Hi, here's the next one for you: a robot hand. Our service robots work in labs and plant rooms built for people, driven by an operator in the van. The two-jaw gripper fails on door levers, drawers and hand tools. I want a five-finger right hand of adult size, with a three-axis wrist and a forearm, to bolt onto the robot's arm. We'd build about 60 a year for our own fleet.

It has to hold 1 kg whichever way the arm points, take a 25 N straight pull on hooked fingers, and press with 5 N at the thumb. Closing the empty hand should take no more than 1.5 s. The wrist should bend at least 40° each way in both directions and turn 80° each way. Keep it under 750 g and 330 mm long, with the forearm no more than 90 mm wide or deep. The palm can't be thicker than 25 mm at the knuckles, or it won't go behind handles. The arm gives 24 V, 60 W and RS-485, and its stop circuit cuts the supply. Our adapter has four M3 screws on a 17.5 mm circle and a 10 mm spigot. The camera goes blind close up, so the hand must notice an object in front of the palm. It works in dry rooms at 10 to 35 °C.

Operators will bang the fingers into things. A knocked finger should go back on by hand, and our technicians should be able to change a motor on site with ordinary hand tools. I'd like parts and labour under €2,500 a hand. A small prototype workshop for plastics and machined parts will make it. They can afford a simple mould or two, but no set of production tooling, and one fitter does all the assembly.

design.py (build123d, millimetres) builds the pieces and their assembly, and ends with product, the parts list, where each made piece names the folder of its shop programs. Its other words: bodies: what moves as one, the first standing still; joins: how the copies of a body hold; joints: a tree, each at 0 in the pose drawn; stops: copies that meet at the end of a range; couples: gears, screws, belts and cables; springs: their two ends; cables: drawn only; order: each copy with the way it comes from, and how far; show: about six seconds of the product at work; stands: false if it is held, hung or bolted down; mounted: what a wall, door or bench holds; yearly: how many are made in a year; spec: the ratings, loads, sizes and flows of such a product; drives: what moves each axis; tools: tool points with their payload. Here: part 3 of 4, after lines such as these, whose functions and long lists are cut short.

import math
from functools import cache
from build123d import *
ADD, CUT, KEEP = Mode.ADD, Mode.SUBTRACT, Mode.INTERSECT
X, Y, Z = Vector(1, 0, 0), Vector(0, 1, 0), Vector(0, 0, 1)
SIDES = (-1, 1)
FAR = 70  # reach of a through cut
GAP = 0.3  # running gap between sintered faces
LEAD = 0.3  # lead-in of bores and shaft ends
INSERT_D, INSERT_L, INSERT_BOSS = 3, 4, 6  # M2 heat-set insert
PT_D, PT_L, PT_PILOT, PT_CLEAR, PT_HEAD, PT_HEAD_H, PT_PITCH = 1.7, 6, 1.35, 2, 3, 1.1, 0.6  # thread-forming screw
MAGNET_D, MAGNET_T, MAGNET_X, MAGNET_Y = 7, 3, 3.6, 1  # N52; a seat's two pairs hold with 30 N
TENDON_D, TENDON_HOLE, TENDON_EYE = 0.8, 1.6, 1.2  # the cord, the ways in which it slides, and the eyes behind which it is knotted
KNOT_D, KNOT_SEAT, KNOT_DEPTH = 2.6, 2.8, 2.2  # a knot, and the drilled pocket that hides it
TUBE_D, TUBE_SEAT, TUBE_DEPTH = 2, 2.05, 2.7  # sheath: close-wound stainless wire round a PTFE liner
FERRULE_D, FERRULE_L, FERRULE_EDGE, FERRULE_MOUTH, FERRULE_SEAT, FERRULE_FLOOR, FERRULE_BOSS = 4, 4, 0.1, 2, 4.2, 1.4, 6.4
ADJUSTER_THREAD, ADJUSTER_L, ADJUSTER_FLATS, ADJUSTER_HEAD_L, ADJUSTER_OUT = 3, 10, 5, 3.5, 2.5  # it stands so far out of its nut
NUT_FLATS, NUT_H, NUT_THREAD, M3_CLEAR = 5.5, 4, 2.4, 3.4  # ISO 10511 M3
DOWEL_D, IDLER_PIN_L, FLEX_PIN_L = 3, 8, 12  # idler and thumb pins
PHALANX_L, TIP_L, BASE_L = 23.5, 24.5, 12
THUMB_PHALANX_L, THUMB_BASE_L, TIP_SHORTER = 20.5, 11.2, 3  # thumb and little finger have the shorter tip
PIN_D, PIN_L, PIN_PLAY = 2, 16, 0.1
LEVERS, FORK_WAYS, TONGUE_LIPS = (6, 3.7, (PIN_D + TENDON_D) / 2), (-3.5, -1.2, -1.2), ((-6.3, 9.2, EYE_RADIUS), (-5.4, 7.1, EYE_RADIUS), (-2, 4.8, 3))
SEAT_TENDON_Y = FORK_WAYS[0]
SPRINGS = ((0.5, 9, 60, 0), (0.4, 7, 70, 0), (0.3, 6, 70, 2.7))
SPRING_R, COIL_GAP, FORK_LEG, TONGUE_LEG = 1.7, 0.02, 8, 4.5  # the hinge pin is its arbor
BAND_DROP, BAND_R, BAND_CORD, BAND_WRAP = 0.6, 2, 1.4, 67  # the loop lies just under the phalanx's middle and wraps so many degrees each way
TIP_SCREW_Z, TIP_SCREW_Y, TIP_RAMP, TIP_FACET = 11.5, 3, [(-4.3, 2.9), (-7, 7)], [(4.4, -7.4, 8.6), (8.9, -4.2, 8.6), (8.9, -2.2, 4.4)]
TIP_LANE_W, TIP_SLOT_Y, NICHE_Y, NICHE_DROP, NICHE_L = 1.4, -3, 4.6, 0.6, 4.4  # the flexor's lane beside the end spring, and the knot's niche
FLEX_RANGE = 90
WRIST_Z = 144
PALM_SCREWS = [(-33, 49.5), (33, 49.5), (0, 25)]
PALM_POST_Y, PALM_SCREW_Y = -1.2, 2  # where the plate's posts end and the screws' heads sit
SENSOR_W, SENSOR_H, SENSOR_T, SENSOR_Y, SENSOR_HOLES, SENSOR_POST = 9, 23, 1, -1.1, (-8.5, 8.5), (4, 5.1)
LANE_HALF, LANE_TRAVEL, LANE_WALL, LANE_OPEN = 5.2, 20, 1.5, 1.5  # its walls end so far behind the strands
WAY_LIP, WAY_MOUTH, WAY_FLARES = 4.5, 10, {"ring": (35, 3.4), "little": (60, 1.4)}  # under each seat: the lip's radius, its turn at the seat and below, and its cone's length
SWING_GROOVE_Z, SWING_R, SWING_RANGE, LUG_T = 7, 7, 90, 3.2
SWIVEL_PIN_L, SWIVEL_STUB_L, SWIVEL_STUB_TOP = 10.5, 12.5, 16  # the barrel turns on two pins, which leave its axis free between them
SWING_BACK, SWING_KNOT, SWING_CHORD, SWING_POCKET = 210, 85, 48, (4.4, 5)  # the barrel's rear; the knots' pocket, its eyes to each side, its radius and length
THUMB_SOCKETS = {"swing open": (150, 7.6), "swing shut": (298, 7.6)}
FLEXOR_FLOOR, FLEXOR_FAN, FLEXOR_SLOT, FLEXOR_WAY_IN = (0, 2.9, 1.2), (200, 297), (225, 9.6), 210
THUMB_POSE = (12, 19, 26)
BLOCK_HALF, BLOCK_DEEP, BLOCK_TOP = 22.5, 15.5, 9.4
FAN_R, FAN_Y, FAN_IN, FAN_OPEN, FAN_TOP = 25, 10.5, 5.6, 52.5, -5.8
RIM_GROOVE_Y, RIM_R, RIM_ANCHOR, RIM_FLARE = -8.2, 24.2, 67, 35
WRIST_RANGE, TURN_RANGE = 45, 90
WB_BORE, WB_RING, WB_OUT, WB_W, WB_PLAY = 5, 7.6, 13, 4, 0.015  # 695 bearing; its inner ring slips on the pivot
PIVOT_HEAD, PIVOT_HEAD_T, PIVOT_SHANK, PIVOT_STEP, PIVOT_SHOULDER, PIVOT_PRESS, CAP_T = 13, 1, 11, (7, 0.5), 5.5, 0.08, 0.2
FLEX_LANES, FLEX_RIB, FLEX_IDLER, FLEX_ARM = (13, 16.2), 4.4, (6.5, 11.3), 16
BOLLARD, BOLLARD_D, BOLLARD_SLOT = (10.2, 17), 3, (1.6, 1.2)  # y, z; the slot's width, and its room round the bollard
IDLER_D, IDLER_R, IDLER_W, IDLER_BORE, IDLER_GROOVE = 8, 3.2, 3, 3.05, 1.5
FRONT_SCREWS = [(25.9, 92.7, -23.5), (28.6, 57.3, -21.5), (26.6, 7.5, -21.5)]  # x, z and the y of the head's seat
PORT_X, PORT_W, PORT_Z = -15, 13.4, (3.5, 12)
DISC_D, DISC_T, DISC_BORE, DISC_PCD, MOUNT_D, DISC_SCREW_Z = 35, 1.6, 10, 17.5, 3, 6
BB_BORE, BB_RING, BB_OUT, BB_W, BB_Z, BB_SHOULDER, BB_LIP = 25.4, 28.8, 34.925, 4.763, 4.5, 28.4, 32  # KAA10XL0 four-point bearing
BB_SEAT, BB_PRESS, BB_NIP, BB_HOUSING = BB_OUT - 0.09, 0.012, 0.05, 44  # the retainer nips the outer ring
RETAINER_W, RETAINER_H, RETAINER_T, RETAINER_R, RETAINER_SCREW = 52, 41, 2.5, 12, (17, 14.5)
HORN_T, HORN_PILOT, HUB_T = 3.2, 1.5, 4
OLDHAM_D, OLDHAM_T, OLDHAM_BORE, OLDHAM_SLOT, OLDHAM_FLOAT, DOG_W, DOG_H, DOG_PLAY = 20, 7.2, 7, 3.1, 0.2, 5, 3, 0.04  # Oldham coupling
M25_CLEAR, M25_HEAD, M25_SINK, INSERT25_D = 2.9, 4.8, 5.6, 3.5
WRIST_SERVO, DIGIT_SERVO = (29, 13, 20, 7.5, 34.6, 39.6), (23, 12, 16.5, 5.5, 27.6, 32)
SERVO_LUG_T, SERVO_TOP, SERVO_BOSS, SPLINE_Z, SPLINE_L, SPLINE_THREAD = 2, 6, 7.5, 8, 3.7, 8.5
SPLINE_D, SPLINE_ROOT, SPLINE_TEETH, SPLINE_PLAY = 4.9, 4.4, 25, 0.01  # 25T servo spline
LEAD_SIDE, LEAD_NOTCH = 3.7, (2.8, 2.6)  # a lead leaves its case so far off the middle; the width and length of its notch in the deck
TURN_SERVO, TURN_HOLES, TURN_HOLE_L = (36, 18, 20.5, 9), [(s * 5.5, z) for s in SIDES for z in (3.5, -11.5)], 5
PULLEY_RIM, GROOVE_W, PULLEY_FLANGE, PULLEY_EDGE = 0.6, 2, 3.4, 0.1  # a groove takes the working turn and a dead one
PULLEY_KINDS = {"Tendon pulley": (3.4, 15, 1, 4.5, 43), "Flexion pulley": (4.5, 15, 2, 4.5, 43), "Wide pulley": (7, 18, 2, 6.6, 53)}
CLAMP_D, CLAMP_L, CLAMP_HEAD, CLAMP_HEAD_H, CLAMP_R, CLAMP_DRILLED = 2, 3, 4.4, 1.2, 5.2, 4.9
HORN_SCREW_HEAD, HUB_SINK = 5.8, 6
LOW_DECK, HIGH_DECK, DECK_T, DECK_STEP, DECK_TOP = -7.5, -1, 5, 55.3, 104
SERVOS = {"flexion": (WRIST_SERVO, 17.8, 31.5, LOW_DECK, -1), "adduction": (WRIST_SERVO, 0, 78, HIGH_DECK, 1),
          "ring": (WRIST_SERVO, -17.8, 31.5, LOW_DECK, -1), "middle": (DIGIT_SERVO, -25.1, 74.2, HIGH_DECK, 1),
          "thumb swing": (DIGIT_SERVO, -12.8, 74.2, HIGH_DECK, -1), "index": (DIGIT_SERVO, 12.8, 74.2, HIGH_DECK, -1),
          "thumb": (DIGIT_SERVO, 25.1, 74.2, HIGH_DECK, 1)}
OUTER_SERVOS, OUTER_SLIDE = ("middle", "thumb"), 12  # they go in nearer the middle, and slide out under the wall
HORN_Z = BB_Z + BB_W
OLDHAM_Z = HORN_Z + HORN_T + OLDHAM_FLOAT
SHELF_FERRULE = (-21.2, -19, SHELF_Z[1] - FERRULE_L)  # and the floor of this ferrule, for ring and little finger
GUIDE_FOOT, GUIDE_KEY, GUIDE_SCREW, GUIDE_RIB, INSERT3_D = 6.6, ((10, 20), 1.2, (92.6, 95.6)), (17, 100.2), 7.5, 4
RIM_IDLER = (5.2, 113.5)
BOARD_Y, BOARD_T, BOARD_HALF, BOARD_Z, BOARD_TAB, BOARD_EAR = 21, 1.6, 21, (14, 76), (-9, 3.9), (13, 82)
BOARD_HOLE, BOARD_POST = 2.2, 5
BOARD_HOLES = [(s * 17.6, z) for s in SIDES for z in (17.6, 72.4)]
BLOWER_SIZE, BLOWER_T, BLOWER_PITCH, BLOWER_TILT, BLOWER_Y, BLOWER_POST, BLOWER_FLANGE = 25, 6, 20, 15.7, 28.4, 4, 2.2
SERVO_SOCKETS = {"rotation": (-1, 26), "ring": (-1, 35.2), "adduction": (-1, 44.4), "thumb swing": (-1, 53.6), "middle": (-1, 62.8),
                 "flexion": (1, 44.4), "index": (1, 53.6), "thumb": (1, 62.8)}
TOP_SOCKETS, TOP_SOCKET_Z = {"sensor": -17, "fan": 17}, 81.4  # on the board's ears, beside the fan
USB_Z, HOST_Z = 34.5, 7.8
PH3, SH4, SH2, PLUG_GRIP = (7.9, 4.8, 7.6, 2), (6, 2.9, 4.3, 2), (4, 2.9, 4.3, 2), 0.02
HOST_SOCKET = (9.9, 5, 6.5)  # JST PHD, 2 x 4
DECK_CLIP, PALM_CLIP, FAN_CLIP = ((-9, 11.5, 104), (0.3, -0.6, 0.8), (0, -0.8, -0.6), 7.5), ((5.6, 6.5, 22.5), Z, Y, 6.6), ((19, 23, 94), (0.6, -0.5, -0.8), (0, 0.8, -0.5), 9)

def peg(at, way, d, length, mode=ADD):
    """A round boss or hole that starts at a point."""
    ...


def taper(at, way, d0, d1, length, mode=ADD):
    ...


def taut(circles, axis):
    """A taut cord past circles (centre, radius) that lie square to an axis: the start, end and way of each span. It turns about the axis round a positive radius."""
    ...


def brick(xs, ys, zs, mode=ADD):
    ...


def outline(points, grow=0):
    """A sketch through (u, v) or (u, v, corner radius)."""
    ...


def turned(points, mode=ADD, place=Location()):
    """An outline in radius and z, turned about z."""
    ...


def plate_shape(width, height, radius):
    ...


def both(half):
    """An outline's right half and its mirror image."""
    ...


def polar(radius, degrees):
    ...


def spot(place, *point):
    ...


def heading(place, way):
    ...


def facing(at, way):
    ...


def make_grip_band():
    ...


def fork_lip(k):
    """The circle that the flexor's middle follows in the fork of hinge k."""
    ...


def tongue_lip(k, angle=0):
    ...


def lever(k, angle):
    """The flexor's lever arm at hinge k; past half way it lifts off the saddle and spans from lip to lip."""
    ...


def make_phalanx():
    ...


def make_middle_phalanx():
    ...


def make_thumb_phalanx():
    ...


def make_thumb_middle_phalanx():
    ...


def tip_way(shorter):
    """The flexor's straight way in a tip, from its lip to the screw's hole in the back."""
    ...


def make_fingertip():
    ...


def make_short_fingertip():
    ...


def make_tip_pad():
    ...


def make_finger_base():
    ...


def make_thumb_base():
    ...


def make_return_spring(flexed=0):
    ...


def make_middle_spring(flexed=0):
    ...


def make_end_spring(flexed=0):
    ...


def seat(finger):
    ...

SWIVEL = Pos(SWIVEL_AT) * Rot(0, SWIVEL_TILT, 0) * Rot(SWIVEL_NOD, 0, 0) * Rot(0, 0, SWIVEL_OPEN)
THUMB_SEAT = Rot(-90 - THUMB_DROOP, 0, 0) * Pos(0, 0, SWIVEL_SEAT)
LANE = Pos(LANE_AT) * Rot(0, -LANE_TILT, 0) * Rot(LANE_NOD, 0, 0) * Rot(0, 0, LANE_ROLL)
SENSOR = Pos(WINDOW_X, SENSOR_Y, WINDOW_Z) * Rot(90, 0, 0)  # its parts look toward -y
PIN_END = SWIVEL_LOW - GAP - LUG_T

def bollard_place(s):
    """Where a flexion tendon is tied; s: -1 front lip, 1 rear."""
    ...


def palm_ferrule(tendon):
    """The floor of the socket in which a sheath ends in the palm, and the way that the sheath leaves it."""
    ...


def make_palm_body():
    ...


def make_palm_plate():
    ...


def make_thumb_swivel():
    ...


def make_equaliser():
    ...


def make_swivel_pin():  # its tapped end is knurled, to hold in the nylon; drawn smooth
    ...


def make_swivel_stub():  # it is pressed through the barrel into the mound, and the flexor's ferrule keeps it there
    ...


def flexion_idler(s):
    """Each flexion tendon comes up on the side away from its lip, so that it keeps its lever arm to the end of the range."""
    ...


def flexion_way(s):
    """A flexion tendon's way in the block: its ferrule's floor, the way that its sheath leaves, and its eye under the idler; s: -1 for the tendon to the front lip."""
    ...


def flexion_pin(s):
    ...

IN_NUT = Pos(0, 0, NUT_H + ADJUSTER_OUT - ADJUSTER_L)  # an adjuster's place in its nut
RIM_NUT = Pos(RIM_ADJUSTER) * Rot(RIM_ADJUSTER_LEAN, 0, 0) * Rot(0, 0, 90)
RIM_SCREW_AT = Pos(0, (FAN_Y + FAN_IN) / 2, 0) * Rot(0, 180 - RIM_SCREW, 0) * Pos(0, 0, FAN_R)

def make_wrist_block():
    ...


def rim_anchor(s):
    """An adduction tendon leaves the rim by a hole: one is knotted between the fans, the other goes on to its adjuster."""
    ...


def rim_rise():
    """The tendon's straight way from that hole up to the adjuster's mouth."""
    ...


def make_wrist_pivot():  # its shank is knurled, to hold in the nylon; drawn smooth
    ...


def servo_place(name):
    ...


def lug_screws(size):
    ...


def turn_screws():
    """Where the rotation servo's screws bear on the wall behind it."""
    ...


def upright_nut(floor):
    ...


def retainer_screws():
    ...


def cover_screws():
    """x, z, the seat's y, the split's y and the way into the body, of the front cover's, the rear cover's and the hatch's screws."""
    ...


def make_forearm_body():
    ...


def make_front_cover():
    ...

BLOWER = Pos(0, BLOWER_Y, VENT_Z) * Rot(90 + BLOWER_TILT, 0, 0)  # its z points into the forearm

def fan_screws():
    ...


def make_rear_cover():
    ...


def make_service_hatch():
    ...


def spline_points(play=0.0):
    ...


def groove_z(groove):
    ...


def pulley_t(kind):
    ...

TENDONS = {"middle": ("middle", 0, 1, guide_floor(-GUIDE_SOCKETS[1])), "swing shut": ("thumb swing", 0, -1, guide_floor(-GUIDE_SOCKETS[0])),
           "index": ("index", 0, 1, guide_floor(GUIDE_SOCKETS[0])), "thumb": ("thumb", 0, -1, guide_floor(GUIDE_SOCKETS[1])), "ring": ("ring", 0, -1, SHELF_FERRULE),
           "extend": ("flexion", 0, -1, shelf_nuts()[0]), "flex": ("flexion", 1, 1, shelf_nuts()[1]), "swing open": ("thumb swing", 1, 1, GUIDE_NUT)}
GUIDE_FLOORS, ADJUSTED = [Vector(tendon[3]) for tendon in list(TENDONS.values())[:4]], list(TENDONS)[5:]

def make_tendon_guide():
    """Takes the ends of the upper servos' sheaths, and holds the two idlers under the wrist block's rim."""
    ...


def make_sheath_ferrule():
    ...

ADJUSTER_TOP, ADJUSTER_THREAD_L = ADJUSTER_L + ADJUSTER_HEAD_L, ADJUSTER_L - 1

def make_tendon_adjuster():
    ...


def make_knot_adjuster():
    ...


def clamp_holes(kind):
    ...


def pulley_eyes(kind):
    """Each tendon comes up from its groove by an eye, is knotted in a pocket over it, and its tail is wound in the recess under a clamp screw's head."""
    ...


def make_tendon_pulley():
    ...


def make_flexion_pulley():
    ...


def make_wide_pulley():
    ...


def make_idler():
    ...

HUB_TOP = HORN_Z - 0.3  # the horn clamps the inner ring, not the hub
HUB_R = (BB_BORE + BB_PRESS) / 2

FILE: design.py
DISC_PROFILE = [(DISC_D / 2 - LEAD, 0), (DISC_D / 2, LEAD), (DISC_D / 2, DISC_T), (BB_SHOULDER / 2, DISC_T), (BB_SHOULDER / 2, BB_Z), (HUB_R, BB_Z),
                (HUB_R, HUB_TOP - 0.5), (HUB_R - 0.5, HUB_TOP)]
DISC_SCREWS = [polar(DISC_PCD / 2, 45 + 90 * k) for k in range(4)]
MOUNT_HOLES = [polar(DISC_PCD / 2, 90 * k) for k in range(4)]


def make_base_disc():
    with BuildPart() as disc:
        turned([(DISC_BORE / 2 + LEAD, 0), *DISC_PROFILE, (DISC_BORE / 2 + LEAD, HUB_TOP), (DISC_BORE / 2, HUB_TOP - LEAD), (DISC_BORE / 2, LEAD)])
        for x, y in DISC_SCREWS:
            peg((x, y, 0), Z, M25_CLEAR, HUB_TOP, CUT)
            peg((x, y, 0), Z, M25_HEAD, DISC_SCREW_Z, CUT)
        for x, y in MOUNT_HOLES:  # M3, for the arm adapter
            peg((x, y, 0), Z, MOUNT_D, HUB_TOP, CUT)
    return disc.part


HORN_PROFILE = [(DISC_BORE / 2 - 0.02 - LEAD, -HORN_PILOT), (DISC_BORE / 2 - 0.02, LEAD - HORN_PILOT), (DISC_BORE / 2 - 0.02, 0), (BB_SHOULDER / 2, 0),
                (BB_SHOULDER / 2, HORN_T - LEAD), (BB_SHOULDER / 2 - LEAD, HORN_T)]


def dog(z):
    """The bar along x that lies in a slot of the coupling's disc."""
    with BuildPart() as bar:
        peg((0, 0, z), Z, OLDHAM_D, DOG_H)
        brick((-FAR, FAR), ((DOG_PLAY - DOG_W) / 2, (DOG_W - DOG_PLAY) / 2), (z, z + DOG_H), KEEP)
    add(bar.part)


def make_base_horn():
    with BuildPart() as horn:
        turned([(0, -HORN_PILOT), *HORN_PROFILE, (0, HORN_T)])
        dog(HORN_T)
        for x, y in DISC_SCREWS:
            peg((x, y, 0), Z, 2.5, HORN_T, CUT)
    return horn.part


def make_coupling_hub():
    with BuildPart() as hub:
        peg((0, 0, 0), Z, OLDHAM_D, HUB_T)
        dog(HUB_T)
        peg((0, 0, HUB_T), Z, HUB_SINK, DOG_H, CUT)
        extrude(outline(spline_points(SPLINE_PLAY)), HUB_T, dir=Z, mode=CUT)  # 25T servo spline
    return hub.part


def make_bearing_retainer():
    with BuildPart() as retainer:
        extrude(plate_shape(RETAINER_W, RETAINER_H, RETAINER_R), RETAINER_T)
        peg((0, 0, 0), Z, BB_LIP, RETAINER_T, CUT)
        for x, y in retainer_screws():
            peg((x, y, 0), Z, M25_CLEAR, RETAINER_T, CUT)
            taper((x, y, 0), Z, M25_SINK, M25_CLEAR, (M25_SINK - M25_CLEAR) / 2, CUT)
    return retainer.part


# ---- Boards
BOARD = Location(Plane((0, BOARD_Y, 0), x_dir=-X, z_dir=Y))  # seen from the rear
BOARD_OUTLINE = [(-BOARD_HALF, BOARD_Z[0]), (-BOARD_TAB[0], BOARD_Z[0], 1), (-BOARD_TAB[0], BOARD_TAB[1]), (BOARD_HALF, BOARD_TAB[1]),
                 *both([(BOARD_HALF, BOARD_EAR[1]), BOARD_EAR, (BOARD_EAR[0], BOARD_Z[1], 1)])]


def make_controller_board():
    with BuildPart() as board:
        extrude(outline(BOARD_OUTLINE), BOARD_T, dir=Z)
        for x, z in BOARD_HOLES:
            peg((-x, z, 0), Z, BOARD_HOLE, BOARD_T, CUT)
    return board.part


def make_sensor_board():
    with BuildPart() as board:
        brick((-SENSOR_W / 2, SENSOR_W / 2), (-SENSOR_H / 2, SENSOR_H / 2), (0, SENSOR_T))
        for dz in SENSOR_HOLES:
            peg((0, dz, 0), Z, BOARD_HOLE, SENSOR_T, CUT)
    return board.part


# ---- Bought parts
def make_servo(size):
    length, width, depth, shaft, _, over_lugs = size
    with BuildPart() as case:
        brick((-length / 2 - shaft, length / 2 - shaft), (-width / 2, width / 2), (-depth, SERVO_TOP))
        fillet(case.edges().filter_by(Axis.Z), 1)
        chamfer(case.faces().sort_by(Axis.Z)[0].edges(), 0.5)
        with Locations((-shaft, 0, 0)):
            add(extrude(plate_shape(over_lugs, width - 2.2, 2), SERVO_LUG_T, mode=Mode.PRIVATE))
        peg((0, 0, SERVO_TOP), Z, width - 1.6, SERVO_BOSS - SERVO_TOP)
        peg((-6, 0, SERVO_TOP), Z, 5, SERVO_BOSS - SERVO_TOP)
        peg((0, 0, SERVO_LUG_T), Z, 6.06, 10, CUT)
        for u, v in lug_screws(size):
            peg((u, v, 0), Z, PT_CLEAR, SERVO_LUG_T, CUT)
    return case.part


def make_turn_servo():
    length, width, depth, shaft = TURN_SERVO
    with BuildPart() as case:
        brick((-length / 2 - shaft, length / 2 - shaft), (-width / 2, width / 2), (-depth, SERVO_BOSS))
        fillet(case.edges().filter_by(Axis.Z), 1.5)
        chamfer(case.faces().sort_by(Axis.Z)[0].edges(), 0.5)
        peg((0, 0, SERVO_LUG_T), Z, 6.06, 10, CUT)
        for v, w in TURN_HOLES:
            peg((length / 2 - shaft, v, w), -X, 2.5, TURN_HOLE_L + 1, CUT)
    return case.part


def make_oldham_disc():
    with BuildPart() as disc:
        peg((0, 0, 0), Z, OLDHAM_D, OLDHAM_T)
        peg((0, 0, 0), Z, OLDHAM_BORE, OLDHAM_T, CUT)
        brick((-FAR, FAR), (-DOG_W / 2, DOG_W / 2), (0, OLDHAM_SLOT), CUT)
        brick((-DOG_W / 2, DOG_W / 2), (-FAR, FAR), (OLDHAM_T - OLDHAM_SLOT, OLDHAM_T), CUT)
    return disc.part


def make_lock_nut():
    with BuildPart() as nut:
        with BuildSketch():
            RegularPolygon(NUT_FLATS / 2, 6, major_radius=False)
        extrude(amount=NUT_THREAD)
        taper((0, 0, NUT_THREAD), Z, NUT_FLATS - 0.3, NUT_FLATS - 1.1, NUT_H - NUT_THREAD)
        peg((0, 0, 0), Z, ADJUSTER_THREAD, NUT_H, CUT)
    return nut.part


def make_servo_output():
    with BuildPart() as output:
        peg((0, 0, SERVO_LUG_T), Z, 6, SPLINE_Z - SERVO_LUG_T)
        extrude(Plane.XY.offset(SPLINE_Z) * outline(spline_points()), SPLINE_L, dir=Z)
        peg((0, 0, SPLINE_Z + SPLINE_L), -Z, 2.5, SPLINE_THREAD, CUT)
    return output.part


def make_cap_screw(d, length, head_d, head_h, key):
    with BuildPart() as screw:
        turned([(0, -length), (0.38 * d, -length), (d / 2, 0.12 * d - length), (d / 2, 0), (head_d / 2, 0), (head_d / 2, head_h, 0.2), (0, head_h)])
        with BuildSketch(Plane.XY.offset(head_h)):
            RegularPolygon(key / 2, 6, major_radius=False)
        extrude(amount=-0.55 * head_h, mode=CUT)
    return screw.part


def make_sunk_screw(d, length, head_d, key):
    with BuildPart() as screw:
        turned([(0, -length), (0.4 * d, -length), (d / 2, 0.1 * d - length), (d / 2, (d - head_d) / 2), (head_d / 2, 0), (0, 0)])
        with BuildSketch():
            RegularPolygon(key / 2, 6, major_radius=False)
        extrude(amount=-1.1, mode=CUT)
    return screw.part


def make_pin(d, length):  # a magnet or a pin; a pin's trailing end is knurled, to hold in the nylon; drawn smooth
    with BuildPart() as pin:
        peg((0, 0, 0), Z, d, length)
        chamfer(pin.edges().filter_by(GeomType.CIRCLE), 0.2)
    return pin.part


def make_ring(inside, outside, z0, z1):
    """An insert, a washer or a bearing's ring."""
    with BuildPart() as ring:
        peg((0, 0, z0), Z, outside, z1 - z0)
        peg((0, 0, z0), Z, inside, z1 - z0, CUT)
    return ring.part


def make_pivot_cap():
    with BuildPart() as cap:
        peg((0, 0, 0), -Z, PIVOT_HEAD, CAP_T)
    return cap.part


def make_fan():
    with BuildPart() as fan:
        extrude(plate_shape(BLOWER_SIZE, BLOWER_SIZE, 2.4), BLOWER_T)
        peg((0, 0, 0), Z, BLOWER_SIZE - 2, BLOWER_T, CUT)
        peg((0, 0, 0), Z, 12, BLOWER_T - 0.5)
        with PolarLocations(9, 3, 30):
            Box(7, 1.2, 1, align=(Align.CENTER, Align.CENTER, Align.MIN))
        for k in range(7):
            with Locations(Rot(0, 0, 360 * k / 7) * Pos(8.2, 0, 3.4) * Rot(35, 0, 0)):
                Box(5.6, 5, 0.6)
        for u, v in fan_screws():
            peg((u, v, 0), Z, PT_CLEAR, BLOWER_T, CUT)
            peg((u, v, 0), Z, BLOWER_POST + GAP, BLOWER_T - BLOWER_FLANGE, CUT)
            for xs, ys in (((u, 2 * u), (0.8 * v, 2 * v)), ((0.8 * u, 2 * u), (v, 2 * v))):  # open corners
                brick(xs, ys, (0, BLOWER_T - BLOWER_FLANGE), CUT)
    return fan.part


def plug_nose(size, play, mode):
    """The part of a plug that lies in its socket, with its key. The mouth is at the origin and looks toward -y."""
    width, height, depth, _ = size
    brick((0.6 - width / 2 - play, width / 2 - 0.6 + play), (0, 0.6 * depth), (0.5 - play, height - 0.8 + play), mode)
    brick((-0.8 - play, 0.8 + play), (0, 0.6 * depth), (1, height - 0.35 + play), mode)


def make_socket(size):
    width, height, depth, _ = size
    with BuildPart() as socket:
        brick((-width / 2, width / 2), (0, depth), (0, height))
        plug_nose(size, 0, CUT)
    return socket.part


def make_plug(size):
    width, height, _, proud = size
    with BuildPart() as plug:
        plug_nose(size, PLUG_GRIP, ADD)
        brick((-width / 2, width / 2), (-proud, 0), (0.4, height - 0.3))
    return plug.part


def make_host_socket():
    width, height, depth = HOST_SOCKET
    with BuildPart() as socket:
        brick((-width / 2, width / 2), (-height / 2, height / 2), (0, depth))
        with Locations((0, 0, depth)):
            Box(width - 1, height - 1, 2 * (depth - 1.5), mode=CUT)
            with Locations((0, height / 2, 0)):  # keyway
                Box(width - 4, 2, 2 * (depth - 1.5), mode=CUT)
        with GridLocations(2, 2, 4, 2):
            Box(0.5, 0.5, depth - 1, align=(Align.CENTER, Align.CENTER, Align.MIN))
    return socket.part


# ---- Where the copies stand
WRIST = Pos(0, 0, WRIST_Z)
DIGITS = ("index", "middle", "ring", "little", "thumb")
FINGERS = DIGITS[:4]
JOINTS = ("knuckle", "middle joint", "end joint")
WRIST_AXES, FLEXORS = ("adduction", "flexion"), ("thumb", "index", "middle", "ring")
WRIST_SERVOS, DIGIT_SERVOS = (*WRIST_AXES, "ring"), ("thumb swing", *FLEXORS[:3])
PULLEYS = {"adduction": "Wide pulley", "flexion": "Flexion pulley", "thumb swing": "Flexion pulley", **dict.fromkeys(FLEXORS, "Tendon pulley")}
CLOCKED, DEAD_WRAP = {"thumb": 90, "middle": -90, "ring": -90}, 300  # pulleys are set so that at least this many degrees of tendon stay on them
PIVOTS = ((-Y, FAN_Y), (Y, FAN_Y), (-X, BLOCK_HALF), (X, BLOCK_HALF))


def digit_seat(digit):
    return WRIST * (SWIVEL * THUMB_SEAT if digit == "thumb" else seat(digit))


def segment_length(digit):
    return THUMB_PHALANX_L if digit == "thumb" else PHALANX_L


def tip_shorter(digit):
    return TIP_SHORTER if digit in ("little", "thumb") else 0


def flexed(digit, k):
    return THUMB_POSE[k] if digit == "thumb" else 0


def fork_place(digit, k):
    if k:
        return segment(digit, k - 1) * Pos(0, 0, segment_length(digit))
    return digit_seat(digit) * Pos(0, 0, THUMB_BASE_L if digit == "thumb" else BASE_L)


def segment(digit, k):
    return fork_place(digit, k) * Rot(flexed(digit, k), 0, 0)


def spring_place(digit, k):
    return fork_place(digit, k) * Pos(SPRINGS[k][3], 0, 0)


def output_place(name):
    return servo_place(name) * Rot(0, 0, CLOCKED.get(name, 0))


def pulley_place(name):
    return output_place(name) * Pos(0, 0, SPLINE_Z)


def pulley_top(name):
    return pulley_place(name) * Pos(0, 0, pulley_t(PULLEYS[name]))


def far_ferrule(tendon):
    """The body beyond the wrist in which a sheath ends, the piece that holds its ferrule, and the ferrule's place."""
    if tendon in ("extend", "flex"):
        return "wrist block", "Wrist block-1", WRIST * facing(*flexion_way(-1 if tendon == "extend" else 1)[:2])
    if tendon == "thumb":
        return "thumb swivel", "Thumb swivel-1", WRIST * SWIVEL * facing(FLEXOR_FLOOR, -Y)
    return "palm", "Palm plate-1" if tendon in THUMB_SOCKETS else "Palm body-1", WRIST * facing(*palm_ferrule(tendon))


def socket_place(name):
    """A socket's mouth at the board's edge."""
    if name in TOP_SOCKETS:
        return BOARD * Pos(-TOP_SOCKETS[name], TOP_SOCKET_Z, BOARD_T) * Rot(0, 0, 180)
    side, z = SERVO_SOCKETS[name]
    return BOARD * Pos(-side * BOARD_HALF, z, BOARD_T) * Rot(0, 0, -90 * side)


SENSOR_SOCKET = WRIST * SENSOR * Rot(0, 180, 0) * Pos(0, -SH4[2] / 2, 0)
SMALL_SOCKETS = [socket_place("sensor"), SENSOR_SOCKET]
CLAMPS = [(name, pulley_top(name) * Pos(x, y, 0)) for name, kind in PULLEYS.items() for x, y in clamp_holes(kind)]
FERRULES = [*[("forearm", "Tendon guide-1", Pos(floor)) for floor in GUIDE_FLOORS], ("forearm", "Forearm body-1", Pos(SHELF_FERRULE)), *map(far_ferrule, TENDONS)]
NUTS = [*[upright_nut(TENDONS[tendon][3]) for tendon in ADJUSTED], WRIST * RIM_NUT]
LUG_SCREWS = [(name, servo_place(name) * Pos(u, v, SERVO_LUG_T)) for name, servo in SERVOS.items() for u, v in lug_screws(servo[0])]
SMALL_SCREWS = [*LUG_SCREWS, ("rim", WRIST * RIM_SCREW_AT),
                *[("board", facing((x, BOARD_Y + BOARD_T, z), Y)) for x, z in BOARD_HOLES],
                *[("fan", BLOWER * Pos(u, v, BLOWER_T)) for u, v in fan_screws()],
                *[("sensor", WRIST * SENSOR * facing((0, dz, 0), -Z)) for dz in SENSOR_HOLES],
                *[(f"{d} tip", segment(d, 2) * facing((0, TIP_SCREW_Y, TIP_SCREW_Z - tip_shorter(d)), Y)) for d in DIGITS]]
COVER_SCREWS = [("Bright" if z == FRONT_SCREWS[0][1] else "Long" if abs(seat_y - y) > 3 else "Short", facing((x, seat_y, z), -Y * way)) for x, z, seat_y, y, way in cover_screws()]

IDLERS = [*[facing((s * RIM_IDLER[0], RIM_GROOVE_Y - IDLER_W / 2, RIM_IDLER[1]), Y) for s in SIDES],
          *[WRIST * facing(flexion_idler(s) - X * IDLER_W / 2, X) for s in SIDES], WRIST * LANE * facing((0, -IDLER_W / 2, 0), Y)]

# Free runs of sheaths and leads between their two ends
ROUTES = {
    "middle": [(-16.5, -7.6, 108.8), (-10.3, -1.2, 117.6), (-5.8, 1.9, 128.7), (-3.9, -0.2, 140.9), (-0.8, -2.7, 152.8), (4.4, -2.2, 164.1), (8.3, -0.2, 175.9), (9.3, 0.5, 188.3)],
    "swing shut": [(-14.1, -8.7, 104.6), (-13.1, -3.9, 110.4), (-12, 0.7, 116.3), (-10.8, 3.4, 123.2), (-9.7, 3.9, 130.2), (-7.9, 4, 137.7),
                   (-5.4, 3.2, 145.7), (-1.7, 2.2, 153.4), (2.5, 2.8, 157.7), (8.9, 5.3, 161.2), (14.9, 3.3, 165.1)],
    "index": [(14, -8.1, 105.6), (11.4, -2.6, 112), (6.8, 1.3, 118.5), (2.7, 2.7, 126.1), (0.8, 1.9, 134.7), (1.3, 0.5, 143.3),
              (3.3, -0.5, 151.9), (6.5, -1, 160.1), (10.8, -0.8, 167.9), (15.5, -0.5, 175.3), (20.2, -0.6, 182.8), (24.2, -1.4, 190.7)],
    "thumb": [(18.2, -8.6, 104.7), (15.2, -3.9, 110.2), (11.4, 0.9, 115.1), (7.8, 3.5, 121.5), (5.6, 4.1, 129), (4.9, 3.6, 136.9), (5.2, 3.3, 144.9),
              (5.8, 4.6, 151.7), (6.6, 7.8, 159.3), (11.3, 8.2, 165.5), (18, 4.9, 166.6), (21.1, -1.9, 164.5), (20.4, -9.4, 164.8)],
    "ring": [(-21.7, -20.9, 69.6), (-22, -23.7, 80.9), (-20.5, -23.5, 92.4), (-17.3, -18.7, 102.5), (-13.9, -11, 110.5),
             (-11.2, -3.2, 118.8), (-8.4, 1.6, 129), (-6, 1.6, 140.4), (-6, 0, 151.9)],
    "extend": [(11.3, -21.6, 72.3), (7.1, -25.1, 78.7), (3, -28.2, 85.5), (1.9, -28.4, 93.8), (4.7, -25.4, 101.1), (9.1, -20.6, 106.5),
               (12, -13.8, 110.6), (11.8, -6.5, 114.8), (9.1, -0.9, 120.5), (6.9, 1.6, 128.2), (7.3, 2.9, 136.5)],
    "flex": [(21.1, -21.6, 71.9), (21, -24.9, 79), (20.1, -27.9, 86.1), (18.5, -28.5, 93.6), (16.7, -25.4, 100.5), (15.4, -19.8, 105.7),
             (14.3, -12.8, 109.1), (13, -5.9, 112.5), (11.6, -0.2, 117.5), (10, 3.5, 124.2), (9.2, 2.9, 131.8), (10.5, -1.3, 138.2)],
    "swing open": [(-12.3, -13.7, 111), (-11.1, -8, 116.6), (-8.3, -2.9, 122.3), (-4.9, -0.7, 129.3), (-2.3, -0.7, 136.8),
                   (-0.9, -0.9, 143.7), (0.9, -0.7, 152.2), (3.4, 0.8, 158.8), (10.1, 3.8, 165.6), (18.2, 3.4, 168.6)],
    "sensor lead, board": [(-16, 22.8, 89.4), (-13.1, 18.9, 95.9)],
    "sensor lead, wrist": [(-6.2, 6, 114.4), (-4.1, 3.8, 124.5), (-1.9, 3.2, 134.5), (0.8, 3, 144.8), (3.6, 5.3, 154.6)],
    "sensor lead, palm": [(4.4, 5, 174)],
    "fan lead": [(19.6, 13.3, 87.2), (13.7, 9.6, 89.6), (10.4, 14, 93.6), (13.4, 21.1, 92.3)],
    "rotation lead": [(-5.1, 16.2, 47.4), (-13.9, 17.1, 43.4), (-22, 15.8, 38.2), (-27.4, 17.8, 31.9), (-27.5, 22.8, 27.5)],
    "ring lead": [(-17.6, 10, 12.6), (-25.8, 10.6, 14.4), (-30.6, 14, 23.4), (-30.1, 18.7, 30.6), (-26.8, 23.6, 34.4)],
    "adduction lead": [(-9.1, 13.4, 99.3), (-18.8, 10.7, 98.3), (-27, 7.6, 93), (-32.3, 5.6, 85), (-33.2, 6.5, 75), (-32.5, 9.4, 65.2), (-31.5, 13.2, 56), (-30.3, 19, 48.4)],
    "thumb swing lead": [(-11.7, 12.1, 56.1), (-17.3, 11.1, 51.9), (-23.9, 12.4, 50.2), (-28.3, 16.9, 50.9), (-27.9, 22.3, 52.6)],
    "middle lead": [(-26, 14.3, 90.7), (-21.3, 17, 90.5), (-19.4, 19.2, 85.6), (-22, 20.1, 79.2), (-26.1, 20.9, 73.4), (-28.1, 21.8, 67.6), (-26.5, 24.1, 64)],
    "flexion lead": [(25, 8.8, 12.5), (32.2, 8.6, 15.5), (28, 11.7, 29.9), (29.5, 18.5, 39.4), (27.2, 23.4, 43.4)],
    "index lead": [(18.3, 12.8, 58), (22.2, 13.2, 54.8), (26.2, 15.4, 53.2), (28.1, 19.4, 52.9), (26.8, 23.3, 53.3)],
    "thumb lead": [(19.1, 12.8, 92.9), (13.1, 14.8, 93.7), (10.6, 17.9, 87.5), (17.4, 19.2, 79.8), (26, 21, 73.6), (28, 22, 67.2), (26.4, 24.1, 63.9)],
}


if __name__ == "__main__":
    phalanx_, middle_phalanx, fingertip_, short_fingertip = make_phalanx(), make_middle_phalanx(), make_fingertip(), make_short_fingertip()
    finger_base, grip_band, tip_pad = make_finger_base(), make_grip_band(), make_tip_pad()
    return_spring, middle_spring, end_spring = make_return_spring(), make_middle_spring(), make_end_spring()
    tendon_pulley, flexion_pulley, idler, wrist_pivot, pivot_cap = make_tendon_pulley(), make_flexion_pulley(), make_idler(), make_wrist_pivot(), make_pivot_cap()
    ferrule, adjuster, lock_nut = make_sheath_ferrule(), make_tendon_adjuster(), make_lock_nut()
    wrist_servo, digit_servo, wrist_output, digit_output = make_servo(WRIST_SERVO), make_servo(DIGIT_SERVO), make_servo_output(), make_servo_output()
    small_inner, small_outer = make_ring(WB_BORE, WB_RING, 0, WB_W), make_ring(WB_RING + 0.06, WB_OUT, 0, WB_W)
    hinge_pin, idler_pin, long_pin, magnet = make_pin(PIN_D, PIN_L), make_pin(DOWEL_D, IDLER_PIN_L), make_pin(DOWEL_D, FLEX_PIN_L), make_pin(MAGNET_D, MAGNET_T)
    insert, retainer_insert, guide_insert = (make_ring(d, outside, -INSERT_L, 0) for d, outside in ((2, INSERT_D), (2.5, INSERT25_D), (3, INSERT3_D)))
    small_screw = make_cap_screw(PT_D, PT_L, PT_HEAD, PT_HEAD_H, 1.3)
    short_screw, long_screw, bright_screw = (make_cap_screw(2, length, 3.8, 2, 1.5) for length in (6, 8, 8))
    horn_screw, clamp_screw = make_cap_screw(2.5, 8, HORN_SCREW_HEAD, 1.4, 1.5), make_cap_screw(CLAMP_D, CLAMP_L, CLAMP_HEAD, CLAMP_HEAD_H, 1.3)
    disc_screw, servo_screw, guide_screw = make_cap_screw(2.5, 6, 4.5, 2.5, 2), make_cap_screw(2.5, 8, 4.5, 2.5, 2), make_cap_screw(3, 12, 6.9, 1.7, 2)
    retainer_screw = make_sunk_screw(2.5, 6, M25_SINK, 1.5)
    servo_socket, servo_plug, small_socket, small_plug = make_socket(PH3), make_plug(PH3), make_socket(SH4), make_plug(SH4)
    assembly = Compound(children=[
        Location() * make_base_disc(),  # Base disc-1
        Pos(0, 0, HORN_Z) * make_base_horn(),  # Base horn-1
        Pos(0, 0, OLDHAM_Z) * make_oldham_disc(),  # Coupling disc-1
        pulley_place("rotation") * make_coupling_hub(),  # Coupling hub-1
        *[facing((x, y, DISC_SCREW_Z), -Z) * disc_screw for x, y in DISC_SCREWS],  # Disc screw
        Pos(0, 0, BB_Z) * make_ring(BB_BORE, BB_RING, 0, BB_W),  # Base bearing inner ring-1
        Pos(0, 0, BB_Z) * make_ring(BB_RING + 0.06, BB_OUT, 0, BB_W),  # Base bearing outer ring-1
        Pos(0, 0, BB_Z - RETAINER_T) * make_bearing_retainer(),  # Bearing retainer-1
        *[facing((x, y, BB_Z - RETAINER_T), -Z) * retainer_screw for x, y in retainer_screws()],  # Retainer screw
        *[facing((x, y, BB_Z + BB_NIP), -Z) * retainer_insert for x, y in retainer_screws()],  # Retainer insert
        Location() * make_forearm_body(),  # Forearm body-1
        Location() * make_front_cover(),  # Front cover-1
        Location() * make_rear_cover(),  # Rear cover-1
        Location() * make_service_hatch(),  # Service hatch-1
        *[facing((x, y, z), -Y * way) * insert for x, z, _, y, way in cover_screws()],  # Insert
        *[WRIST * facing((x, PALM_POST_Y, z), Y) * insert for x, z in PALM_SCREWS],  # Insert
        *[place * short_screw for kind, place in COVER_SCREWS if kind == "Short"],  # Short cover screw
        *[place * bright_screw for kind, place in COVER_SCREWS if kind == "Bright"],  # Bright cover screw
        *[place * long_screw for kind, place in COVER_SCREWS if kind == "Long"],  # Long cover screw
        *[WRIST * facing((x, PALM_SCREW_Y, z), Y) * long_screw for x, z in PALM_SCREWS],  # Long cover screw
        Location() * make_tendon_guide(),  # Tendon guide-1
        *[facing((s * GUIDE_SCREW[0], HIGH_DECK, GUIDE_SCREW[1]), Y) * guide_insert for s in SIDES],  # Guide insert
        *[facing((s * GUIDE_SCREW[0], GUIDE_RIB, GUIDE_SCREW[1]), Y) * guide_screw for s in SIDES],  # Guide screw
        *[place * ferrule for _, _, place in FERRULES],  # Sheath ferrule
        *[place * lock_nut for place in NUTS],  # Adjuster nut
        *[place * IN_NUT * adjuster for place in NUTS[:-1]],  # Tendon adjuster
        NUTS[-1] * IN_NUT * make_knot_adjuster(),  # Knot adjuster-1
        servo_place("rotation") * make_turn_servo(),  # Rotation servo-1
        servo_place("rotation") * make_servo_output(),  # Rotation servo output-1
        *[facing(at, Y) * servo_screw for at in turn_screws()],  # Servo screw
        *[servo_place(name) * wrist_servo for name in WRIST_SERVOS],  # Wrist servo
        *[output_place(name) * wrist_output for name in WRIST_SERVOS],  # Wrist servo output
        *[servo_place(name) * digit_servo for name in DIGIT_SERVOS],  # Digit servo
        *[output_place(name) * digit_output for name in DIGIT_SERVOS],  # Digit servo output
        *[pulley_place(name) * tendon_pulley for name, kind in PULLEYS.items() if kind == "Tendon pulley"],  # Tendon pulley
        pulley_place("adduction") * make_wide_pulley(),  # Wide pulley-1
        *[pulley_place(name) * flexion_pulley for name, kind in PULLEYS.items() if kind == "Flexion pulley"],  # Flexion pulley
        *[pulley_top(name) * horn_screw for name in PULLEYS],  # Horn screw
        pulley_place("rotation") * Pos(0, 0, HUB_T) * horn_screw,  # Horn screw
        *[place * clamp_screw for _, place in CLAMPS],  # Clamp screw
        *[place * small_screw for _, place in SMALL_SCREWS],  # Small screw
        *[place * idler for place in IDLERS],  # Idler
        *[place * Pos(0, 0, (IDLER_W - IDLER_PIN_L) / 2) * idler_pin for place in (*IDLERS[:2], IDLERS[4])],  # Idler pin
        *[WRIST * facing(flexion_pin(s), -X) * long_pin for s in SIDES],  # Flexion idler pin
        BOARD * make_controller_board(),  # Controller board-1
        BOARD * Pos(-PORT_X, HOST_Z, BOARD_T) * make_host_socket(),  # Host socket-1
        *[socket_place(name) * servo_socket for name in SERVO_SOCKETS],  # Servo socket
        *[socket_place(name) * servo_plug for name in SERVO_SOCKETS],  # Servo plug
        *[place * small_socket for place in SMALL_SOCKETS],  # Small socket
        *[place * small_plug for place in SMALL_SOCKETS],  # Small plug
        socket_place("fan") * make_socket(SH2),  # Fan socket-1
        socket_place("fan") * make_plug(SH2),  # Fan plug-1
        BLOWER * make_fan(),  # Fan-1
        WRIST * make_wrist_block(),  # Wrist block-1
        *[WRIST * facing(way * face, -way) * small_inner for way, face in PIVOTS],  # Wrist bearing inner ring
        *[WRIST * facing(way * face, -way) * small_outer for way, face in PIVOTS],  # Wrist bearing outer ring
        *[WRIST * facing(way * (face + PIVOT_SHOULDER - CAP_T), way) * wrist_pivot for way, face in PIVOTS],  # Wrist pivot
        *[WRIST * facing(way * (face + PIVOT_SHOULDER), way) * pivot_cap for way, face in PIVOTS],  # Pivot cap
        WRIST * make_palm_body(),  # Palm body-1
        WRIST * make_palm_plate(),  # Palm plate-1
        WRIST * LANE * make_equaliser(),  # Equaliser-1
        WRIST * SENSOR * make_sensor_board(),  # Sensor board-1
        WRIST * SWIVEL * make_thumb_swivel(),  # Thumb swivel-1
        WRIST * SWIVEL * facing((0, 0, PIN_END), -Z) * make_swivel_pin(),  # Swivel pin-1
        WRIST * SWIVEL * facing((0, 0, SWIVEL_STUB_TOP - SWIVEL_STUB_L), -Z) * make_swivel_stub(),  # Swivel stub-1
        *[digit_seat(d) * Pos(s * MAGNET_X, MAGNET_Y, z) * magnet for d in DIGITS for z in (-MAGNET_T, 0) for s in SIDES],  # Magnet
        *[digit_seat(d) * finger_base for d in FINGERS],  # Finger base
        digit_seat("thumb") * make_thumb_base(),  # Thumb base-1
        *[segment(d, 0) * phalanx_ for d in FINGERS],  # Phalanx
        *[segment(d, 1) * middle_phalanx for d in FINGERS],  # Middle phalanx
        segment("thumb", 0) * make_thumb_phalanx(),  # Thumb phalanx-1
        segment("thumb", 1) * make_thumb_middle_phalanx(),  # Thumb middle phalanx-1
        *[segment(d, 2) * fingertip_ for d in DIGITS[:3]],  # Fingertip
        *[segment(d, 2) * short_fingertip for d in DIGITS[3:]],  # Short fingertip
        *[segment(d, 2) * Pos(0, 0, -tip_shorter(d)) * tip_pad for d in DIGITS],  # Tip pad
        *[segment(d, k) * Pos(0, 0, segment_length(d) / 2 - BAND_DROP) * grip_band for d in DIGITS for k in range(2)],  # Grip band
        *[fork_place(d, k) * facing((-PIN_L / 2, 0, 0), X) * hinge_pin for d in DIGITS for k in range(3)],  # Hinge pin
        *[spring_place(d, 0) * return_spring for d in FINGERS],  # Return spring
        *[spring_place(d, 1) * middle_spring for d in FINGERS],  # Middle spring
        *[spring_place(d, 2) * end_spring for d in FINGERS],  # End spring
        spring_place("thumb", 0) * make_return_spring(THUMB_POSE[0]),  # Thumb knuckle spring-1
        spring_place("thumb", 1) * make_middle_spring(THUMB_POSE[1]),  # Thumb middle spring-1
        spring_place("thumb", 2) * make_end_spring(THUMB_POSE[2]),  # Thumb end spring-1
    ])


# ---- The product
def copies(piece, *numbers):
    return [f"{piece}-{n}" for n in numbers]


def small_screws(use):
    return [f"Small screw-{n}" for n, (name, _) in enumerate(SMALL_SCREWS, 1) if name == use]


def servo_pair(name):
    kind, names = ("Wrist servo", WRIST_SERVOS) if name in WRIST_SERVOS else ("Digit servo", DIGIT_SERVOS) if name in DIGIT_SERVOS else ("Rotation servo", [name])
    return [f"{kind}-{names.index(name) + 1}", f"{kind} output-{names.index(name) + 1}"]


def pulley_of(name):
    return f"{PULLEYS[name]}-{[other for other in PULLEYS if PULLEYS[other] == PULLEYS[name]].index(name) + 1}"


def pulley_r(name):
    return PULLEY_KINDS[PULLEYS[name]][0]


def ferrules(*holders):
    return [f"Sheath ferrule-{n}" for n, (_, holder, _) in enumerate(FERRULES, 1) if holder in holders]


def pulley_screws(name):
    return [f"Horn screw-{list(PULLEYS).index(name) + 1}", *[f"Clamp screw-{n}" for n, (servo, _) in enumerate(CLAMPS, 1) if servo == name]]


def link(digit, k):
    """The copy that is a digit's base (k = -1), phalanx or tip."""
    n = DIGITS.index(digit)
    if k < 0:
        return "Thumb base-1" if digit == "thumb" else f"Finger base-{n + 1}"
    if k < 2:
        return ("Thumb phalanx-1", "Thumb middle phalanx-1")[k] if digit == "thumb" else f"{('Phalanx', 'Middle phalanx')[k]}-{n + 1}"
    return f"Short fingertip-{n - 2}" if tip_shorter(digit) else f"Fingertip-{n + 1}"


def link_body(digit, k):
    return ("thumb swivel" if digit == "thumb" else "palm") if k < 0 else f"{digit} {('proximal', 'medial', 'distal')[k]}"


def rubber_of(digit, k):
    return f"Grip band-{2 * DIGITS.index(digit) + k + 1}" if k < 2 else f"Tip pad-{DIGITS.index(digit) + 1}"


def pin_of(digit, k):
    return f"Hinge pin-{3 * DIGITS.index(digit) + k + 1}"


def spring_of(digit, k):
    return f"Thumb {('knuckle', 'middle', 'end')[k]} spring-1" if digit == "thumb" else f"{('Return', 'Middle', 'End')[k]} spring-{DIGITS.index(digit) + 1}"


def magnets_of(digit, in_base):
    first = 4 * DIGITS.index(digit) + 2 * in_base + 1
    return copies("Magnet", first, first + 1)


def bearing(n):
    return [f"Wrist bearing inner ring-{n}", f"Wrist bearing outer ring-{n}"]


def put(names, way=None, travel=20):
    names = [names] if isinstance(names, str) else list(names)
    return {"put": names} if way is None else {"put": names, "from": list(way), "travel": travel}


def along(body_points):
    """Points of a cable with the way that it runs at each: (body, point) or (body, point, way)."""
    points = [Vector(p[1]) for p in body_points]
    runs = [(b - a).normalized() for a, b in zip(points, points[1:])]
    ways = [runs[0], *[(a + b).normalized() for a, b in zip(runs, runs[1:])], runs[-1]]
    return [[p[0], list(at), list(Vector(p[2]).normalized() if len(p) > 2 else way)] for p, at, way in zip(body_points, points, ways)]


def free_run(name):
    return [("forearm" if z < WRIST_Z - 12 else "wrist block" if z < WRIST_Z + 8 else "palm", (x, y, z)) for x, y, z in ROUTES.get(name, [])]


def straight(body, place, *points):
    """A straight stretch in a hole."""
    points = [spot(place, *p) for p in points]
    return [(body, p, points[-1] - points[0]) for p in points]


def near_end(tendon):
    """The place and length of the ferrule or adjuster in which a sheath starts."""
    floor = Pos(TENDONS[tendon][3])
    return (floor * IN_NUT, ADJUSTER_TOP) if tendon in ADJUSTED else (floor, FERRULE_L)


def tube(tendon):
    (near, length), (body, _, far) = near_end(tendon), far_ferrule(tendon)
    return [*straight("forearm", near, (0, 0, length - TUBE_DEPTH + 0.1), (0, 0, length + 0.3)), *free_run(tendon),
            *straight(body, far, (0, 0, FERRULE_L + 0.3), (0, 0, FERRULE_L - TUBE_DEPTH + 0.1))]


def on_pulley(servo, groove, side, toward):
    """A tendon from its eye round the pulley's groove, until it leaves toward a point."""
    place, radius = pulley_place(servo) * Pos(0, 0, groove_z(groove)), pulley_r(servo)
    u, v, _ = spot(place.inverse(), *toward)
    leaves = math.degrees(math.atan2(v, u) - side * math.acos(radius / math.hypot(u, v)))
    least = DEAD_WRAP + max(side * end for end in pulley_range(servo))
    wrap = least + min((side * (leaves - math.degrees(math.atan2(y, x))) - least) % 360 for x, y in pulley_eyes(PULLEYS[servo]))
    steps = math.ceil(wrap / 60)
    turns = arc(f"{servo} pulley", place, radius, [leaves - side * wrap * k / steps for k in range(steps, -1, -1)])
    rise = heading(place, Z) * (GROOVE_W - TENDON_D) * (1 if groove == 0 else -1)
    return [(body, at + rise * (k / steps - 0.5), way) for k, (body, at, way) in enumerate(turns)]


def through_sheath(tendon):
    """A tendon from its pulley to the mouth of its far ferrule."""
    mouth, (body, _, far) = near_end(tendon)[0].position, far_ferrule(tendon)
    wound = on_pulley(*TENDONS[tendon][:3], mouth)
    return [*wound, ("forearm", mouth + (wound[-1][1] - mouth).normalized() * 2, mouth - wound[-1][1]), *tube(tendon), (body, far.position, heading(far, -Z))]


def in_digit(digit):
    """A flexor from the digit's seat, over its lips and saddles, to its knot in the tip."""
    start, mouth = tip_way(tip_shorter(digit))
    stations = [(-1, digit_seat(digit), (0, SEAT_TENDON_Y, -0.5), 0)]
    for k in range(3):  # link, place, centre and radius; the flexor runs free through the end joint's fork
        stations += [(k - 1, fork_place(digit, k), *fork_lip(k))] * (k < 2)
        stations += [(k, segment(digit, k), (0, 0, 0), -LEVERS[k]), (k, segment(digit, k), *tongue_lip(k))]
    stations.append((2, segment(digit, 2), mouth + (start - mouth).normalized() * NICHE_L, 0))
    spans = taut([(spot(place, *centre), radius) for _, place, centre, radius in stations], heading(digit_seat(digit), X))
    return spaced([(link_body(digit, k), at, way) for (*ends, way), *pair in zip(spans, stations, stations[1:]) for at, (k, *_) in zip(ends, pair)])


def spaced(points):
    """Leaves out each point of a cable that lies close behind another."""
    return [point for point, before in zip(points, [None, *points]) if not before or (point[1] - before[1]).length > 0.8]


def arc(body, place, radius, angles):
    """Points of a tendon that lies on a drum about the place's z."""
    turn = math.copysign(90, angles[-1] - angles[0])
    return [(body, spot(place, *polar(radius, a), 0), heading(place, (*polar(1, a + turn), 0))) for a in angles]


def rim_tendon(s):
    idler_ = Pos(s * RIM_IDLER[0], RIM_GROOVE_Y, RIM_IDLER[1]) * Rot(90, 0, 0)
    over = arc("forearm", idler_, IDLER_R, [90 + s * a for a in (85, 40, -8)])
    rim = arc("wrist block", WRIST * Pos(0, RIM_GROOVE_Y, 0) * Rot(90, 0, 0), RIM_R, [s * a - 90 for a in (38, 50, RIM_ANCHOR - 2)])
    return [*on_pulley("adduction", int(s > 0), s, over[0][1]), *over, *rim]


def rim_tail():
    """The little finger's side of the adduction pair goes on from the rim to its knot in the adjuster's head."""
    start, end = (Vector(p) for p in rim_anchor(-1))
    up = straight("wrist block", NUTS[-1] * IN_NUT, (0, 0, 1), (0, 0, ADJUSTER_TOP - KNOT_DEPTH))
    return [*straight("wrist block", WRIST, start, start + (end - start) * 0.75), *straight("wrist block", WRIST, *rim_rise()), *up]


def flexion_tendon(s):
    over = arc("wrist block", WRIST * Location(Plane(flexion_idler(s), x_dir=Y, z_dir=X)), IDLER_R, [90 + s * a for a in (90, 50, 12)])
    tied = arc("palm", WRIST * bollard_place(s), BOLLARD_D / 2 + TENDON_D / 2, [90 - s * a for a in (185, 130, 75, 20)])
    return [*through_sheath("extend" if s < 0 else "flex"), *over, ("wrist block", spot(WRIST, FLEX_LANES[s > 0], 0, FLEX_ARM), Y * s), *tied]


def swing_tendon(s):
    tendon = "swing open" if s < 0 else "swing shut"
    meets = THUMB_SOCKETS[tendon][0]
    wrap = (s * (SWING_KNOT - meets)) % 360 - SWING_CHORD
    steps = math.ceil(wrap / 40)
    return through_sheath(tendon) + arc("thumb swivel", WRIST * SWIVEL * Pos(0, 0, SWING_GROOVE_Z), SWING_R, [meets + s * wrap * k / steps for k in range(steps + 1)])


def equaliser_loop():
    """One tendon from the ring finger's tip round the equaliser's idler to the little finger's tip."""
    lips = [(spot(WRIST * seat(finger), s * (WAY_LIP + TENDON_HOLE / 2), SEAT_TENDON_Y, -WAY_LIP * math.sin(math.radians(WAY_MOUTH))), WAY_LIP + TENDON_D / 2)
            for s, finger in zip(SIDES, WAY_FLARES)]
    (down, onto, way_down), (off, up, way_up) = taut([lips[0], ((WRIST * LANE).position, IDLER_R), lips[1]], heading(LANE, Y))
    under = [("equaliser", onto, way_down), ("equaliser", spot(WRIST * LANE, 0, 0, -IDLER_R), heading(LANE, -X)), ("equaliser", off, way_up)]
    return [*[(body, at, -way) for body, at, way in reversed(in_digit("ring"))], ("palm", down, way_down), *under, ("palm", up, way_up), *in_digit("little")]


def plug_tail(place, size):
    return ("forearm" if place is not SENSOR_SOCKET else "palm", spot(place, 0, -size[3], size[1] / 2), heading(place, Y))

def servo_lead(name):
    length, _, depth, shaft, *_ = SERVOS[name][0] if name in SERVOS else TURN_SERVO
    place = servo_place(name)
    return [("forearm", spot(place, length / 2 - shaft, LEAD_SIDE * (name in SERVOS), 2.5 - depth), heading(place, X)), *free_run(f"{name} lead"), plug_tail(socket_place(name), PH3)]


def sensor_lead():
    body, at, way = plug_tail(SMALL_SOCKETS[0], SH4)
    return [(body, at, -way), *free_run("sensor lead, board"), ("forearm", *DECK_CLIP[:2]), *free_run("sensor lead, wrist"),
            ("palm", spot(WRIST, *PALM_CLIP[0]), PALM_CLIP[1]), *free_run("sensor lead, palm"), plug_tail(SENSOR_SOCKET, SH4)]


def fan_lead():
    return [("forearm", spot(BLOWER, BLOWER_SIZE / 2, 6.5, BLOWER_T / 2), heading(BLOWER, X)), ("forearm", *FAN_CLIP[:2]), *free_run("fan lead"), plug_tail(socket_place("fan"), SH2)]


def magnet_steps(digit, in_base):
    return [put(magnet, heading(digit_seat(digit), -Z if in_base else Z), 6) for magnet in magnets_of(digit, in_base)]


def digit_steps(d):
    steps = [put(link(d, -1)), *magnet_steps(d, True)]
    for k in range(3):
        sprung = {"group": link_body(d, k), "steps": [put(link(d, k)), put(spring_of(d, k), heading(segment(d, k), -Z), 14)]}
        steps += [sprung, put(f"@{link_body(d, k)}", heading(fork_place(d, k), Z), 18), put(pin_of(d, k), heading(segment(d, k), X), 18),
                  put(rubber_of(d, k), heading(segment(d, k), -Y), 10)]
    return steps + [put(small_screws(f"{d} tip"), heading(segment(d, 2), Y), 10)]


def inward(name, lift):
    """From the front; the two outer servos and their pulleys go in nearer the middle and slide out under the wall."""
    if name in OUTER_SERVOS:
        return {"path": [[0, -lift, 0], [-math.copysign(OUTER_SLIDE, SERVOS[name][1]), 0, 0], [0, -55, 0]]}
    return {"from": [0, -1, 0], "travel": 55}


def servo_steps(name):
    return [{"put": servo_pair(name), **inward(name, 1)}, put(small_screws(name), -Y, 45)]


def pulley_steps(name):
    return [{"put": [pulley_of(name)], **inward(name, SPLINE_L + 0.1)}, put(pulley_screws(name)[0], -Y, 35), put(pulley_screws(name)[1:], -Y, 35)]


def ferrule_steps(holder):
    return [put(f"Sheath ferrule-{n}", heading(place, Z), 2 * FERRULE_L) for n, (_, other, place) in enumerate(FERRULES, 1) if other == holder]


def flexor_ferrule_step():
    """The thumb's ferrule comes through the plate's slot into the barrel, once the stub has passed."""
    return {"put": ferrules("Thumb swivel-1"), "path": [list(heading(SWIVEL, -Y * (FERRULE_L + 0.1))), list(heading(SWIVEL, (*polar(24, FLEXOR_WAY_IN), 0)))]}


def made(folder, material="PA12", finish="#3a3a3b plastic", **more):
    return {"folder": folder, "material": material, "finish": finish, **more}


def tapped(d, pitch, places, z0, z1):
    return [{"male": False, "d": d, "pitch": pitch, "from": [x, y, z0], "to": [x, y, z1]} for x, y in places]


def knurled_pin(d, length):
    return {"bought": f"steel pin {d} x {length}, knurled at one end", "material": "stainless steel 303", "finish": "steel"}


TURN_UNIT = "smart bus servo 36 x 18 x 28, 10 V 1.4 A, 2.7 N m stall, 35 rpm, 380:1 steel gears, 12-bit encoder"
WRIST_UNIT = "smart bus servo 29 x 13 x 32, 10 V 0.95 A, 1.0 N m stall, 65 rpm, 288:1 steel gears, 12-bit encoder"
DIGIT_UNIT = "smart bus servo 23 x 12 x 28, 10 V 0.42 A, 0.6 N m stall, 48 rpm, 350:1 steel gears, 12-bit encoder"
BASE_BEARING = "four-point contact thin-section ball bearing KAA10XL0, 25.4 x 34.925 x 4.763, preloaded"
TURN_TORQUE, WRIST_TORQUE, DIGIT_TORQUE = (0.9, 2.7), (0.35, 1.0), (0.2, 0.6)  # rated and stall, N m
SHEATH_PASSES, IDLER_PASSES, LIP_FRICTION = 0.8, 0.9, 0.15  # what is left of a pull; the friction of a tendon on nylon
# What reaches each joint of its pulley's pull; a digit's is taken at the knuckle, after so many degrees over nylon.
# Ring and little finger get half each, and more while their strands slant, which makes up for the rest of their lips' turn
PASSES = {"adduction": IDLER_PASSES, "flexion": SHEATH_PASSES * IDLER_PASSES, "thumb swing": SHEATH_PASSES,
          **{d: SHEATH_PASSES * math.exp(-LIP_FRICTION * math.radians(bends)) / (2 if d == "ring" else 1) for d, bends in (("thumb", 45), ("index", 35), ("middle", 35), ("ring", 23))}}
OUTPUT_THREAD = tapped(2.5, 0.45, [(0, 0)], SPLINE_Z + SPLINE_L, SPLINE_Z + SPLINE_L - SPLINE_THREAD)
FLEXOR_TRAVEL = math.radians(sum(lever(k, angle + 0.5) for k in range(3) for angle in range(FLEX_RANGE)))
ARMS = {"adduction": RIM_R, "flexion": FLEX_ARM, "thumb swing": SWING_R, **{d: (LANE_TRAVEL if d == "ring" else FLEXOR_TRAVEL) / math.radians(FLEX_RANGE) for d in FLEXORS}}
DRIVEN = {"adduction": "wrist adduction", "flexion": "wrist flexion", "thumb swing": "thumb swing", **{d: f"{d} knuckle" for d in FLEXORS}}
WINDS = {"adduction": -1, "flexion": -1, "thumb swing": 1, **{d: -TENDONS[d][2] for d in FLEXORS}}  # the way that each pulley turns


def spring_torque(k, angle):
    """N mm."""
    wire, coils, preload, _ = SPRINGS[k]
    return 206000 * wire ** 4 / (128 * SPRING_R * coils) * math.radians(preload + angle)


def joint_torque(name, torque):
    """N m. A knuckle is rated where it is weakest, less its spring."""
    pull = 1000 * torque / pulley_r(name) * PASSES[name]
    if name in DIGITS:
        return round(min(pull * lever(0, angle) - spring_torque(0, angle) for angle in range(0, FLEX_RANGE + 1, 5)) / 1000, 3)
    return round(pull * ARMS[name] / 1000, 3)


def drive(name, speed):
    rated, peak = (joint_torque(name, torque) for torque in (WRIST_TORQUE if name in WRIST_SERVOS else DIGIT_TORQUE))
    return {"joint": DRIVEN[name], "by": servo_pair(name), "rated": rated, "peak": peak, "speed": speed}


def hinge(name, on, moves, place, axis, span=None, **more):
    return {"name": name, "type": "hinge", "on": on, "moves": moves, "at": list(place.position), "axis": list(heading(place, axis)), **({"range": span} if span else {}), **more}


def cable(d, finish, points):
    return {"d": d, "finish": finish, "through": along(points)}


def cores(d, colours, points):
    """The wires of a lead, side by side round its middle line."""
    middle, wires = along(points), [[] for _ in colours]
    out = Plane((0, 0, 0), z_dir=middle[0][2]).x_dir
    for body, at, way in middle:
        out = (out - Vector(way) * out.dot(Vector(way))).normalized()
        for k, wire in enumerate(wires):
            u, v = polar(0.51 * d / math.sin(math.pi / len(colours)), 360 * k / len(colours))
            wire.append((body, Vector(at) + out * u + Vector(way).cross(out) * v, way))
    return [cable(d, f"{colour} plastic", wire) for colour, wire in zip(colours, wires)]


def pulley_ratio(name):
    return WINDS[name] * ARMS[name] / pulley_r(name)


def pulley_range(name):
    span = (-WRIST_RANGE, WRIST_RANGE) if name in WRIST_AXES else (-flexed(name, 0), FLEX_RANGE - flexed(name, 0)) if name in DIGITS else (0, SWING_RANGE)
    return sorted(pulley_ratio(name) * end for end in span)


def screw(name, d, pitch, length):
    return {"bought": name, "material": "steel", "finish": "blackened steel", "threads": [{"male": True, "d": d, "pitch": pitch, "from": [0, 0, 0], "to": [0, 0, -length]}]}


COVER_NAMES = [f"{kind} cover screw-{sum(other == kind for other, _ in COVER_SCREWS[:n + 1])}" for n, (kind, _) in enumerate(COVER_SCREWS)]
